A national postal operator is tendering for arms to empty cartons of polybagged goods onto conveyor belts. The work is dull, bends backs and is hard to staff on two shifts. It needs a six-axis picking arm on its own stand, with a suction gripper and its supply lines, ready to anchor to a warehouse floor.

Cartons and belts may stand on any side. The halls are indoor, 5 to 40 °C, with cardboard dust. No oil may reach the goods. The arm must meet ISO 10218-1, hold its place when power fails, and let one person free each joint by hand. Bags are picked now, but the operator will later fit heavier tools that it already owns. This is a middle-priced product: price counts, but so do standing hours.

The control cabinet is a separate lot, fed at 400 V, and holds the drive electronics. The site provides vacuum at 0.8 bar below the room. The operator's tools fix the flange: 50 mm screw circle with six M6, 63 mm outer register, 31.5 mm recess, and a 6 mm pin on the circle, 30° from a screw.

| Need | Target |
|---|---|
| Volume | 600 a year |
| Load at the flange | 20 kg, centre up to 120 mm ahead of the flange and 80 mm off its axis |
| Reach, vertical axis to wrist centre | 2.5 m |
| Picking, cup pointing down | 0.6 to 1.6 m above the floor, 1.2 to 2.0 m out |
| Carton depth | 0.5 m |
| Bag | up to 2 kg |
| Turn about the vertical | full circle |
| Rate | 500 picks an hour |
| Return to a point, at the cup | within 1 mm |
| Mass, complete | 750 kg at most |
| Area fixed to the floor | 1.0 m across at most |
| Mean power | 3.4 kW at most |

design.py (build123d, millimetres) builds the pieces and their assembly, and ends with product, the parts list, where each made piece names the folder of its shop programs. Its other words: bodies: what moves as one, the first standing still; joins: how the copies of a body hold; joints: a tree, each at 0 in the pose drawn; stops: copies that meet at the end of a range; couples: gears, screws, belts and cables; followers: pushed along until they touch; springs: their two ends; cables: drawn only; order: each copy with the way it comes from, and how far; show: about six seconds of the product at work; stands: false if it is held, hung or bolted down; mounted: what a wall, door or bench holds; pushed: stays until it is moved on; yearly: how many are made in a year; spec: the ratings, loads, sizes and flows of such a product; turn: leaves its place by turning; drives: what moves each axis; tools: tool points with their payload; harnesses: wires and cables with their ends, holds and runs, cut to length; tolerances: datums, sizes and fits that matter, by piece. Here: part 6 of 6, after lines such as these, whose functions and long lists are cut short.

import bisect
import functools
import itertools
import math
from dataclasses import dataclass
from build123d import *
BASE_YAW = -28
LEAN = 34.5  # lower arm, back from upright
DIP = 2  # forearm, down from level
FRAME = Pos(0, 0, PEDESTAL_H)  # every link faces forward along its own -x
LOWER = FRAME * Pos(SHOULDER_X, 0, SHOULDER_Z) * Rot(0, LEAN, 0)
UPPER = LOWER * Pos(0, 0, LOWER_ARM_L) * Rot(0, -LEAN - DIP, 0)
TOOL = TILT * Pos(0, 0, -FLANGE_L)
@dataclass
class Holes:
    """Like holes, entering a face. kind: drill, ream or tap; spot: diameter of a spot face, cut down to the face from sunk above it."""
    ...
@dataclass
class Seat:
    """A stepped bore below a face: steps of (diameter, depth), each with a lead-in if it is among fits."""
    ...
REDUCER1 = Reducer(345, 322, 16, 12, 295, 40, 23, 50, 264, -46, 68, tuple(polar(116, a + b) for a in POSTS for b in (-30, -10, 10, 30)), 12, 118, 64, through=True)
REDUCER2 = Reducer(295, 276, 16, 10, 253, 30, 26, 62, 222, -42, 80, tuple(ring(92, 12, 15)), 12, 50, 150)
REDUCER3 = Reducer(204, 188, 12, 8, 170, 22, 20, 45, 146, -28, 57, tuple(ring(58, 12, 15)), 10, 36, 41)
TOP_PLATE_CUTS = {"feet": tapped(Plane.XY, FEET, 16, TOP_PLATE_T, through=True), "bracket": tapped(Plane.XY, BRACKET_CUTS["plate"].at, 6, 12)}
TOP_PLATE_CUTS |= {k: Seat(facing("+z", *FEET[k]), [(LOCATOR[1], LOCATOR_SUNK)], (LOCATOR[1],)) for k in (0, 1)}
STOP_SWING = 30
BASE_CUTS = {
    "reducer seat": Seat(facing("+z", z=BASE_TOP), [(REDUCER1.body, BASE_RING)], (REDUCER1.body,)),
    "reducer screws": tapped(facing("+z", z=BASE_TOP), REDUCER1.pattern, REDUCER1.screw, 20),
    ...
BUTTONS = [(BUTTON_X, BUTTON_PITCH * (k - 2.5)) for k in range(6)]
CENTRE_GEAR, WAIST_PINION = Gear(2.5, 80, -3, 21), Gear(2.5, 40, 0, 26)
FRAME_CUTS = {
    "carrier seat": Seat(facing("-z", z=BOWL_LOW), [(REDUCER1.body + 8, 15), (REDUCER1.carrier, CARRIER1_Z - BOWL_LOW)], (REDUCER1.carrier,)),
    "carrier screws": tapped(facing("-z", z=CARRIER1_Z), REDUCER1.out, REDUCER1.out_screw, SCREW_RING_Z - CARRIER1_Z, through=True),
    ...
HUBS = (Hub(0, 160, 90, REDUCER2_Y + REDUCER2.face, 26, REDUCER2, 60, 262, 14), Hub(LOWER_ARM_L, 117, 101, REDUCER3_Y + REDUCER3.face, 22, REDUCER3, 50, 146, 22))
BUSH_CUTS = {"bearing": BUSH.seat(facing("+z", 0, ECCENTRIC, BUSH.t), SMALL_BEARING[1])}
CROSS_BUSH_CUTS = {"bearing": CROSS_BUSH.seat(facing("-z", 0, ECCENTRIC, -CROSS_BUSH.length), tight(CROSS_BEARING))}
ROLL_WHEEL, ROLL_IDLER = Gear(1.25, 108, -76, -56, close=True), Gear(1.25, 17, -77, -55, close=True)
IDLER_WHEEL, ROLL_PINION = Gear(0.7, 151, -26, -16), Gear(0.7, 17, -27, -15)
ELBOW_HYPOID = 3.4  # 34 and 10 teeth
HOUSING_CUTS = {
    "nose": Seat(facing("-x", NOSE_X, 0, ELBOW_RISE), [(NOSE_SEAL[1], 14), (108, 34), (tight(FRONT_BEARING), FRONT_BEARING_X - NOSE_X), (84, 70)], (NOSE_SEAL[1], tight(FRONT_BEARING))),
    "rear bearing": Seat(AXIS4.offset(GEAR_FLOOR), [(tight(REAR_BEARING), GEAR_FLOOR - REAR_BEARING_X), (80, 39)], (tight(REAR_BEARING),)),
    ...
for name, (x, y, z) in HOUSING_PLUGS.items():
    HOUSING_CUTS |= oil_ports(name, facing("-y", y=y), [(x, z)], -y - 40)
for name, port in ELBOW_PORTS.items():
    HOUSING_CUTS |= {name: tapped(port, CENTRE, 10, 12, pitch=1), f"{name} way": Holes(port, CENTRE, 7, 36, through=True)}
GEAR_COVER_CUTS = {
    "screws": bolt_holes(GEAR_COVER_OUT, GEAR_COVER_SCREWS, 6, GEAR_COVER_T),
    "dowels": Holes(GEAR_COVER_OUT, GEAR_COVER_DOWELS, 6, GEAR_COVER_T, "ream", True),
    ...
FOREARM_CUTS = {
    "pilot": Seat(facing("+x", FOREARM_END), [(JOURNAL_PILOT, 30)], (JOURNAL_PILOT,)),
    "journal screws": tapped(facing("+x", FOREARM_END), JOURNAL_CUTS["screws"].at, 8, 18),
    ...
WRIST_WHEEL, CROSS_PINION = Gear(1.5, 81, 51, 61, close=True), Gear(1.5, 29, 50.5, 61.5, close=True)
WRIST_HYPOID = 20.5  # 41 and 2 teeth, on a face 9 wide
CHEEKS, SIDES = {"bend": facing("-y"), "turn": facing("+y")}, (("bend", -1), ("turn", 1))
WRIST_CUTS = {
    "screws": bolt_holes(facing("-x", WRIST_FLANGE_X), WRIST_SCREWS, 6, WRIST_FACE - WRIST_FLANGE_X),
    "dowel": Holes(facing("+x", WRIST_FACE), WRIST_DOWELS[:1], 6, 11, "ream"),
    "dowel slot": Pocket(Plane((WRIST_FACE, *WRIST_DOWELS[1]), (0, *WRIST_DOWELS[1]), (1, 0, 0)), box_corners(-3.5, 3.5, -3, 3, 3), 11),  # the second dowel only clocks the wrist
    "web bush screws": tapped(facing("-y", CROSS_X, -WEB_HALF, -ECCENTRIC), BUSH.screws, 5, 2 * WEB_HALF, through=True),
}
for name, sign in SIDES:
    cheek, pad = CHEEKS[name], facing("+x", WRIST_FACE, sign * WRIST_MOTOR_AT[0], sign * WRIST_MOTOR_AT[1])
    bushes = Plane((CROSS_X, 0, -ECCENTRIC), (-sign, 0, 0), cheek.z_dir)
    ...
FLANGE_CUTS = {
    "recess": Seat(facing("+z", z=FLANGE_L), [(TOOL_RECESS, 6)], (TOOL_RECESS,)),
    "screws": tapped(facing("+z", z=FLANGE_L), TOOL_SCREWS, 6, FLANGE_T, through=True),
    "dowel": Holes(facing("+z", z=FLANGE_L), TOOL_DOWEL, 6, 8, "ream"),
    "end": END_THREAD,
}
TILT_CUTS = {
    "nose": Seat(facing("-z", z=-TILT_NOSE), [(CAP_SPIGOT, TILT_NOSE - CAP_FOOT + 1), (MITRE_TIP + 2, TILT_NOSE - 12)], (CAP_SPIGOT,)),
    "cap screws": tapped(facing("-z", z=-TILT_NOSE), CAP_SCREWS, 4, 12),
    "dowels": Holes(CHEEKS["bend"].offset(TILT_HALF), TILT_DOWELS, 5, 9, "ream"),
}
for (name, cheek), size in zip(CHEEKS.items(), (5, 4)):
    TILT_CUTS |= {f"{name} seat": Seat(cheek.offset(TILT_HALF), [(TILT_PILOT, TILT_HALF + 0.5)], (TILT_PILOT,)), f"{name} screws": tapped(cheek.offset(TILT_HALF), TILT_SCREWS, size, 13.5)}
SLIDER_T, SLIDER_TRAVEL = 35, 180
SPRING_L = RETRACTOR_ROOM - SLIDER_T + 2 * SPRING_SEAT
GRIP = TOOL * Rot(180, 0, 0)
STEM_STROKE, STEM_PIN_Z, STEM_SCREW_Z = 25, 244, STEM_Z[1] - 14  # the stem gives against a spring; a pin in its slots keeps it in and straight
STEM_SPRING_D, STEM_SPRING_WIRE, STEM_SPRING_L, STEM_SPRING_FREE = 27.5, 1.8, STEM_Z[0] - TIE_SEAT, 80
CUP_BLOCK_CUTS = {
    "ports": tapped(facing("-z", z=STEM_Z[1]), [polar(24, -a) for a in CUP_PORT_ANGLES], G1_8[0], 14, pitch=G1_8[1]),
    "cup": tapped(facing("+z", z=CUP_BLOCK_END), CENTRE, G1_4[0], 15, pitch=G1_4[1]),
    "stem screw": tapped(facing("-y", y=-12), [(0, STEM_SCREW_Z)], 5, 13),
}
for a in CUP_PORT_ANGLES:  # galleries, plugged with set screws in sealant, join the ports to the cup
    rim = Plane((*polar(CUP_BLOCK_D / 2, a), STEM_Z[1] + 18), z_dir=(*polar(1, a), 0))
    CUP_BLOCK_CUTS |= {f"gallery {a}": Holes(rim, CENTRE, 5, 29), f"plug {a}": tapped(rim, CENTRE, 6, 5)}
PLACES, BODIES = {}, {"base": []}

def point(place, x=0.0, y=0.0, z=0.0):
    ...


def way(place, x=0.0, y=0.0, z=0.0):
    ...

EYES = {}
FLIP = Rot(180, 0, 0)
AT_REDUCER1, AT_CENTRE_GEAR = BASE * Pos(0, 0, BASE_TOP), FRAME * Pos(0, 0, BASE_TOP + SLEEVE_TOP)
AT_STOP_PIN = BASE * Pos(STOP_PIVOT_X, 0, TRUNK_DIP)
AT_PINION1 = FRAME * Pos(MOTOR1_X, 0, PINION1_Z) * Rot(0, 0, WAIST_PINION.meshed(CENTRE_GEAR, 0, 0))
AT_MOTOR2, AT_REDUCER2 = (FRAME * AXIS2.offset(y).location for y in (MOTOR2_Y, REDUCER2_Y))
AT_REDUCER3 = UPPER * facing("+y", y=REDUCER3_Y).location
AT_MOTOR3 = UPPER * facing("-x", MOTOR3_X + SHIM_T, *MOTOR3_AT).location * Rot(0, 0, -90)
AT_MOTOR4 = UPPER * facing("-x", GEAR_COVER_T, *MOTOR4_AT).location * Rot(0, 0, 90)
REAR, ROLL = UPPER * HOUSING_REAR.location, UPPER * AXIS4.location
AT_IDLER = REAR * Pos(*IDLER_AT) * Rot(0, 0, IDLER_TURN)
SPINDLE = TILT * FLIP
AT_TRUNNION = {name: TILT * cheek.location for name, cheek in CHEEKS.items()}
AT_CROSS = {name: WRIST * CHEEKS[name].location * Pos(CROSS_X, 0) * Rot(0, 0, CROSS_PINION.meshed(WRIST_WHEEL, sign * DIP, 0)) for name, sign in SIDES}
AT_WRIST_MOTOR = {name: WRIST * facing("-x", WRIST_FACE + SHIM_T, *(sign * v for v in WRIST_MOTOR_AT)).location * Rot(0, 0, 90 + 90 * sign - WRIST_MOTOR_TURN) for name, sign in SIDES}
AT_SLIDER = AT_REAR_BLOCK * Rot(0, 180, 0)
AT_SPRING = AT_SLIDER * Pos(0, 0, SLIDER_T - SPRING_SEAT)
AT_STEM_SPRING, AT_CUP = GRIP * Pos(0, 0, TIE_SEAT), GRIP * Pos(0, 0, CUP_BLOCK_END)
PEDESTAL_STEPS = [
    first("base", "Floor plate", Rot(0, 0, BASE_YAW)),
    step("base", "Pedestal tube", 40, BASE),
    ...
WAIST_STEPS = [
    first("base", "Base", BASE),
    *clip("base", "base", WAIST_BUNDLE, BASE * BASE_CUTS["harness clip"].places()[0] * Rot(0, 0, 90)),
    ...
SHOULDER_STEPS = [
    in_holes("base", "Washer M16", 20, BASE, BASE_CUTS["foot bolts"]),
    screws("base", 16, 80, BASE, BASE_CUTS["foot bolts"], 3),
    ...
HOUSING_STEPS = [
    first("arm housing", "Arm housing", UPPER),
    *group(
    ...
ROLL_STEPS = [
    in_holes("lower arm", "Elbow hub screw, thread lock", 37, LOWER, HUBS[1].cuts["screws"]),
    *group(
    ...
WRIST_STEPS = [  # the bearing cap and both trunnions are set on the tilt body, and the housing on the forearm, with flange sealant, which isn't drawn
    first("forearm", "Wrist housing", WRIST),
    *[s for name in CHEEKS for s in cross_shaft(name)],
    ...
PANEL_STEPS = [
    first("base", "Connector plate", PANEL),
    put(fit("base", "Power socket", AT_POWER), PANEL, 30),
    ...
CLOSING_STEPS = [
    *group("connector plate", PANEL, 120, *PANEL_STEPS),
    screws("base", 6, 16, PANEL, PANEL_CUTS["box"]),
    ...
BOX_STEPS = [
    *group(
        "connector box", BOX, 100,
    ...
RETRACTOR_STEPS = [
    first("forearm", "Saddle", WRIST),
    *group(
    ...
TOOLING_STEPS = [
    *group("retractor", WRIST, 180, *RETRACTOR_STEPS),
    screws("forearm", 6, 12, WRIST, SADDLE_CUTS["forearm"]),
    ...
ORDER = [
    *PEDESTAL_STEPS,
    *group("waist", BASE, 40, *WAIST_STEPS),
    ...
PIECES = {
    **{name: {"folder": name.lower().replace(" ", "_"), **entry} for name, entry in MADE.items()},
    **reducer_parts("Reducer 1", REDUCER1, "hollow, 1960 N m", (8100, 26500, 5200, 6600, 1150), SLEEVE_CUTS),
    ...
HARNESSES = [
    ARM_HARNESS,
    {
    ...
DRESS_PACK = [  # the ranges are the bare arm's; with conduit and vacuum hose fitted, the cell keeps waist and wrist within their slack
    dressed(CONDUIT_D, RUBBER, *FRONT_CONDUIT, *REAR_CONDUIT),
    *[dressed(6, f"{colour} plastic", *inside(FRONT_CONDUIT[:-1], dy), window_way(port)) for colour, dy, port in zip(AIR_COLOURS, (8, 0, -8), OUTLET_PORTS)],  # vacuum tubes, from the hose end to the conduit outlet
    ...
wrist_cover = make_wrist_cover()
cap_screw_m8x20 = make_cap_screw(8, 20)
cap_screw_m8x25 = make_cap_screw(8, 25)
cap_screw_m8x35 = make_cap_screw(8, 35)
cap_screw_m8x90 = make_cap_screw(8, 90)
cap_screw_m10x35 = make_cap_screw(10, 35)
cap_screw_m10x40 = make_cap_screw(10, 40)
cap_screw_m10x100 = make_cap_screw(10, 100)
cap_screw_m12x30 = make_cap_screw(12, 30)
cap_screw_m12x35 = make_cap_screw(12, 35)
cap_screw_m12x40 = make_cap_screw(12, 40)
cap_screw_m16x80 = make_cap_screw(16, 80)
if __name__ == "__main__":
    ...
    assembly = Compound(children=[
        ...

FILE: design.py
        *[place * cap_screw_m8x20 for place in PLACES["Cap screw M8x20, thread lock"]],  # Cap screw M8x20, thread lock
        *[place * cap_screw_m8x25 for place in PLACES["Cap screw M8x25, thread lock"]],  # Cap screw M8x25, thread lock
        *[place * cap_screw_m8x35 for place in PLACES["Cap screw M8x35, thread lock"]],  # Cap screw M8x35, thread lock
        *[place * cap_screw_m8x90 for place in PLACES["Cap screw M8x90, thread lock"]],  # Cap screw M8x90, thread lock
        *[place * cap_screw_m10x35 for place in PLACES["Cap screw M10x35, thread lock"]],  # Cap screw M10x35, thread lock
        *[place * cap_screw_m10x40 for place in PLACES["Cap screw M10x40, thread lock"]],  # Cap screw M10x40, thread lock
        *[place * cap_screw_m10x100 for place in PLACES["Cap screw M10x100, thread lock"]],  # Cap screw M10x100, thread lock
        *[place * cap_screw_m12x30 for place in PLACES["Cap screw M12x30, thread lock"]],  # Cap screw M12x30, thread lock
        *[place * cap_screw_m12x35 for place in PLACES["Cap screw M12x35, thread lock"]],  # Cap screw M12x35, thread lock
        *[place * cap_screw_m12x40 for place in PLACES["Cap screw M12x40, thread lock"]],  # Cap screw M12x40, thread lock
        *[place * cap_screw_m16x80 for place in PLACES["Cap screw M16x80, thread lock"]],  # Cap screw M16x80, thread lock
    ])


def hinge(name, on, moves, place, axis=(0, 0, 1), travel=None, drawn=0.0):
    """A hinge through a place; travel is the controller's range, and drawn the angle at which the axis stands."""
    return {"name": name, "type": "hinge", "on": on, "moves": moves, "at": point(place), "axis": way(place, *axis)} | ({"range": [end - drawn for end in travel]} if travel else {})


def shaft(name, on, place):
    return hinge(name, on, name, place)


def geared(follows, drive, ratio, follower, driver, **more):
    return {"follows": follows, "drive": drive, "ratio": ratio, "between": [follower, driver], **more}


def drive(joint, name, copy, rated, peak, speed, **more):
    return {"joint": joint, "by": [f"{name} stator-{copy}", f"{name} rotor-{copy}"], "rated": rated, "peak": peak, "speed": speed, "brake": True, **more}


def close_fits(*cuts, seats=0.07, dowels=0.02):
    """Drawing tolerances of a piece's seats and dowel holes."""
    features = []
    for f in (f for named in cuts for f in named.values()):
        if isinstance(f, Seat):
            features += [{"at": point(f.face.location, z=1 - depth), "d": d, "size": "H7" if d == round(d, 1) else "JS7", "position": seats, "ra": 1.6} for d, depth in f.steps if d in f.fits]
        elif isinstance(f, Holes) and f.kind == "ream":
            features += [{"at": point(place), "d": f.d, "size": "H7", "position": dowels} for place in f.places(-f.depth / 2)]
    return {"general": "ISO 2768-mK", "features": features}


WRIST_SPUR = WRIST_WHEEL.teeth / CROSS_PINION.teeth

product = {
    "name": "Six-axis warehouse picking arm",
    "yearly": 600,
    "pieces": PIECES,
    "bodies": BODIES,
    "joins": [
        ["Pedestal tube-1", "Floor plate-1", "weld"],
        ["Top plate-1", "Pedestal tube-1", "weld"],
        ["Inspection cap-1", "Base-1", "press"],
        ["Grommet-1", "Arm housing-1", "press"],
        *[[f"Key hole cap-{k}", "Motor 2 stator-1", "press"] for k in (1, 2)],
        *[[f"{name} gasket-1", "Connector box-1", "glue"] for name in ("Box", "Plate")],  # contact adhesive keeps them on the upright rims
        ["Drain coupling-1", EYES["oil hose"][1], "clamp"],
        ["Cable tube-1", "Frame-1", "glue"],  # retaining compound, which seals it too
        ["Waist seal-1", "Reducer 1 input-1", "press"],
        ["Waist circlip-1", "Reducer 1 input-1", "snap"],
        ["Waist pinion-1", "Motor 1 rotor-1", "press"],  # shrunk on at 150 C and drawn home by its end screw
        ["Elbow hypoid pinion-1", "Motor 3 rotor-1", "glue"],  # slid on in retaining compound; the flat drives it, and the end screw takes the mesh's pull
        ["Roll pinion-1", "Motor 4 rotor-1", "glue"],  # in retaining compound, with two set screws on the flat
        ["Idler wheel-1", "Idler shaft-1", "press"],
        ["Roll wheel-1", "Journal-1", "press"],  # slid on at 120 C; the nut clamps wheel, cone and preload ring to the journal's shoulder
        *[[f"{name}-1", "Arm housing-1", "press"] for name in ("Front bearing cup", "Rear bearing cup", "Nose seal")],
        ["Front bearing cone-1", "Journal-1", "press"],
        ["Harness liner-1", "Set screw-1", "clamp"],  # squeezed between the three set screws of the journal's tail
        # Dowels are m6 in H7 holes, a light drive fit; both are drawn at 6
        *[[f"Dowel 6x20-{k}", holder, "press"] for k, holder in enumerate(("Arm housing-1", "Arm housing-1", "Forearm-1", "Forearm-1"), 1)],
        *[[f"Dowel 6x16-{k}", "Gripper adapter-1", "press"] for k in (1, 2)],
        *[[f"Bend bearing outer ring-{k}", "Wrist housing-1", "press"] for k in (1, 2)],
        *[[f"Cross bearing outer ring-{k}", f"Cross bush-{k}", "press"] for k in (1, 2)],
        *[[copy, "Stem guide-1", "press"] for copy in ("Stem bush-1", "Stem bush-2", "Dowel 6x40-1")],
        ["Tail seal-1", "Gear cover-1", "press"],
        *[[f"Dowel 5x30-{k}", "Bend wheel-1", "press"] for k in (1, 2)],
        *[[f"Flange bearing outer ring-{k}", "Bearing cap-1", "press"] for k in (1, 2)],
        ["Mitre gear-1", "Tool flange-1", "glue"],  # retaining compound takes the play out of the squares
        ["Mitre gear-2", "Turn wheel-1", "glue"],
        ["Flange seal-1", "Bearing cap-1", "press"],
        *[[f"Thin seal-{k}", "Wrist housing-1", "press"] for k in (1, 2)],
        *[[f"Wrist hypoid wheel-{k}", f"Cross pinion-{k}", "press"] for k in (1, 2)],
        *[[f"Brake button-{k + 1}", "Brake board-1", "solder"] for k in range(len(BUTTONS))],
    ],
    "joints": [
        hinge("waist", "base", "frame", FRAME, travel=(-180, 180), drawn=-BASE_YAW),
        hinge("shoulder", "frame", "lower arm", LOWER, (0, -1, 0), (-90, 150), -LEAN),
        hinge("elbow", "lower arm", "arm housing", UPPER, (0, -1, 0), (-180, 75), LEAN + DIP),
        hinge("roll", "arm housing", "forearm", ROLL, travel=(-400, 400)),
        hinge("bend", "forearm", "tilt body", AT_TRUNNION["bend"], travel=(-120, 120), drawn=90 - DIP),
        hinge("turn", "tilt body", "flange", SPINDLE, travel=(-400, 400)),
        hinge("stop pin", "base", "stop pin", AT_STOP_PIN, travel=(-STOP_SWING, STOP_SWING)),
        shaft("waist input", "frame", AT_CENTRE_GEAR),
        shaft("motor 1 rotor", "frame", AT_PINION1),
        shaft("motor 2 rotor", "frame", AT_MOTOR2),
        shaft("elbow input", "arm housing", AT_REDUCER3),
        shaft("motor 3 rotor", "arm housing", AT_MOTOR3),
        shaft("idler", "arm housing", AT_IDLER),
        shaft("motor 4 rotor", "arm housing", AT_MOTOR4 * FLIP),
        # The turn shaft runs in two bearings in the tilt body's trunnion, which keep it endwise; it is hinged on the forearm, where its wheel meshes
        shaft("turn shaft", "forearm", AT_TRUNNION["turn"]),
        *[shaft(f"{name} cross shaft", "forearm", AT_CROSS[name]) for name in CHEEKS],
        *[shaft(f"{name} rotor", "forearm", AT_WRIST_MOTOR[name]) for name in CHEEKS],
        {"name": "retract", "type": "slide", "on": "forearm", "moves": "slider", "at": point(AT_SLIDER), "axis": way(AT_SLIDER, z=1), "range": [0, SLIDER_TRAVEL]},
        {"name": "stem", "type": "slide", "on": "flange", "moves": "stem", "at": point(GRIP, z=STEM_PIN_Z), "axis": way(GRIP, z=-1), "range": [0, STEM_STROKE]},
    ],
    "followers": [{"joint": "stop pin", "between": ["Stop pin-1", "Frame-1"], "pushed": True}],
    "stops": [
        *[{"joint": "stop pin", "at": at, "between": ["Stop pin-1", "Base-1"]} for at in (-STOP_SWING, STOP_SWING)],
        {"joint": "retract", "at": 0, "between": ["Slider-1", "End block-2"]},
        {"joint": "retract", "at": SLIDER_TRAVEL, "between": ["Slider-1", "Stop sleeve-1"]},
        *[{"joint": "stem", "at": at, "between": ["Stem-1", "Dowel 6x40-1"]} for at in (0, STEM_STROKE)],
    ],
    "springs": [
        {"copy": "Retractor spring-1", "from": ["slider", point(AT_SPRING)], "to": ["forearm", point(AT_SPRING, z=SPRING_L)]},
        {"copy": "Stem spring-1", "from": ["flange", point(AT_STEM_SPRING)], "to": ["stem", point(AT_STEM_SPRING, z=STEM_SPRING_L)]},
    ],
    # Only the three cycloidal reducers are closed units. The hypoid and mitre sets are matched pairs of loose gears, bought without a case and drawn without teeth
    "couples": [
        geared("waist input", "waist", REDUCER1.ratio, "Reducer 1 input-1", "Reducer 1 carrier-1", unit=True),
        geared("motor 1 rotor", "waist input", -CENTRE_GEAR.teeth / WAIST_PINION.teeth, "Waist pinion-1", "Centre gear-1"),
        geared("motor 2 rotor", "shoulder", -REDUCER2.ratio, "Reducer 2 input-1", "Reducer 2 carrier-1", unit=True),
        geared("elbow input", "elbow", REDUCER3.ratio, "Reducer 3 input-1", "Reducer 3 carrier-1", unit=True),
        geared("motor 3 rotor", "elbow input", ELBOW_HYPOID, "Elbow hypoid pinion-1", "Elbow hypoid wheel-1", unit=True),
        geared("idler", "roll", -ROLL_WHEEL.teeth / ROLL_IDLER.teeth, "Idler shaft-1", "Roll wheel-1"),
        geared("motor 4 rotor", "idler", -IDLER_WHEEL.teeth / ROLL_PINION.teeth, "Roll pinion-1", "Idler wheel-1"),
        geared("bend cross shaft", "bend", -WRIST_SPUR, "Cross pinion-1", "Bend wheel-1"),
        geared("bend rotor", "bend cross shaft", WRIST_HYPOID, "Wrist motor rotor-1", "Wrist hypoid wheel-1", unit=True),
        geared("turn shaft", "turn", -1, "Mitre gear-2", "Mitre gear-1", unit=True),  # it follows the bend too, degree for degree, as the controller keeps the flange still
        geared("turn cross shaft", "turn shaft", -WRIST_SPUR, "Cross pinion-2", "Turn wheel-1"),
        geared("turn rotor", "turn cross shaft", WRIST_HYPOID, "Wrist motor rotor-2", "Wrist hypoid wheel-2", unit=True),
    ],
    "drives": [  # rated torques hold up to the motors' rated speeds; top speeds are reached between the ramps, at less torque
        drive("waist", "Motor 1", 1, 1250, 3200, 175),
        drive("shoulder", "Motor 2", 1, 2500, 6000, 175),
        drive("elbow", "Motor 3", 1, 750, 1900, 175),
        drive("roll", "Motor 4", 1, 70, 160, 360),
        drive("bend", "Wrist motor", 1, 61, 110, 360),
        drive("turn", "Wrist motor", 2, 20, 45, 500, **{"with": "bend"}),
    ],
    "tools": [{"on": "Tool flange-1", "at": point(TOOL), "payload_kg": 20}],  # the arm's rating at its flange; the one cup lifts parcels of 2 kg
    # Rails, all from the controller's cabinet, whose stop button opens the drives' contactors and drops the brakes:
    #   drives 1 to 6: 3 x 400 V PWM, 8.5, 16, 5.5, 1.9, 1.5 and 1.5 A, peaks 22, 38, 14, 4.4, 2.7 and 2.7 A; floor power cable, power socket (40 A contacts for 1 and 2, 16 A for 3),
    #     arm harness in a closed polyurethane sleeve, each motor's plug (Mega-Fit, 23 A, for 1 and 3; Powerpole, 45 A, for 2; Mini-Fit, 9 A), with its earth
    #   brakes: 24 V, 3.2 A, fused at 4 A; power socket (in a power cut, the release battery's plug takes the floor cable's place), brake board (LIFT from the controller, or a button; a 40 V clamp on each coil), arm harness, each motor's Micro-Fit plug
    #   logic: 24 V, 0.3 A, with RS-485; floor signal cable, signal socket, measuring board (15 V, 3.3 V; 7.2 V battery for the turn counter), one screened cable to each resolver
    #   earth: 6 mm2 to the base's screw, a core to each motor, the lower arm and the connector box, and to the connector plate through the power socket's housing and its four screws
    #   valves, 24 V, 0.6 A, spliced to one output so that all three switch together, and vacuum sensor, 4 to 20 mA: the cell's cable in the conduit, M12 socket of the conduit outlet, valve harness
    "cables": DRESS_PACK,
    "harnesses": HARNESSES,
    "order": ORDER,  # the clips are opened to take the harness, and the gear rooms are filled with oil at the end
    "show": [
        {"move": {"shoulder": 8, "elbow": 8, "bend": -16, "stem": 15}, "seconds": 1},
        {"move": {"shoulder": 0, "elbow": -8, "bend": 8, "retract": 40, "stem": 0}, "seconds": 1},
        {"move": {"waist": 65, "shoulder": 30, "elbow": -18, "roll": 25, "bend": -30, "turn": 90, "retract": 120}, "seconds": 1.5},
        {"move": {"shoulder": 48, "elbow": 2, "roll": 0, "bend": -50, "retract": 60}, "seconds": 1.2},
        {"move": {"waist": 0, "shoulder": 0, "elbow": 0, "bend": 0, "turn": 0, "retract": 0}, "seconds": 1.8},
    ],
    "tolerances": {
        **{name: close_fits(cuts) for name, cuts in (("Base", BASE_CUTS), ("Frame", FRAME_CUTS), ("Tool flange", FLANGE_CUTS), ("Eccentric bush", BUSH_CUTS), ("Cross bush", CROSS_BUSH_CUTS))},
        "Lower arm": close_fits(*[hub.cuts for hub in HUBS], seats=0.4),  # each seat takes its own part, and the link's length is calibrated
        "Wrist housing": close_fits(WRIST_CUTS, dowels=0.07),
        "Tilt body": close_fits({name: cut for name, cut in TILT_CUTS.items() if name != "turn seat"}),  # both trunnions share one bore
        "Arm housing": close_fits(HOUSING_CUTS, dowels=0.04),
        "Gear cover": close_fits(GEAR_COVER_CUTS, dowels=0.04),
        "Forearm": close_fits(FOREARM_CUTS, seats=0.15, dowels=0.2),
        "Top plate": close_fits(TOP_PLATE_CUTS, seats=0.3),
        "together": [["Arm housing", "Gear cover"], ["Tilt body", "Bend wheel"]],
    },
    "stands": False,
    "mounted": ["Floor plate-1"],
    "spec": {
        "grams": 650000,  # arm 412 kg; pedestal and tooling estimated at 238 kg
        "volts": 400,
        "watts": 3400,
        "mates": [["Tool flange-1", "PCD 50"]],
        # Vacuum, 0.8 bar below the room: hose, manifold, valves, tubes, air plate and cup block in turn; only one way through the last is listed
        "flows": [{"of": "air", "bar": 0.8, "in": point(AT_CUP, z=10), "out": point(GRIP * CUP_BLOCK_CUTS["ports"].places()[0], z=10), "bore": 4}],
    },
}
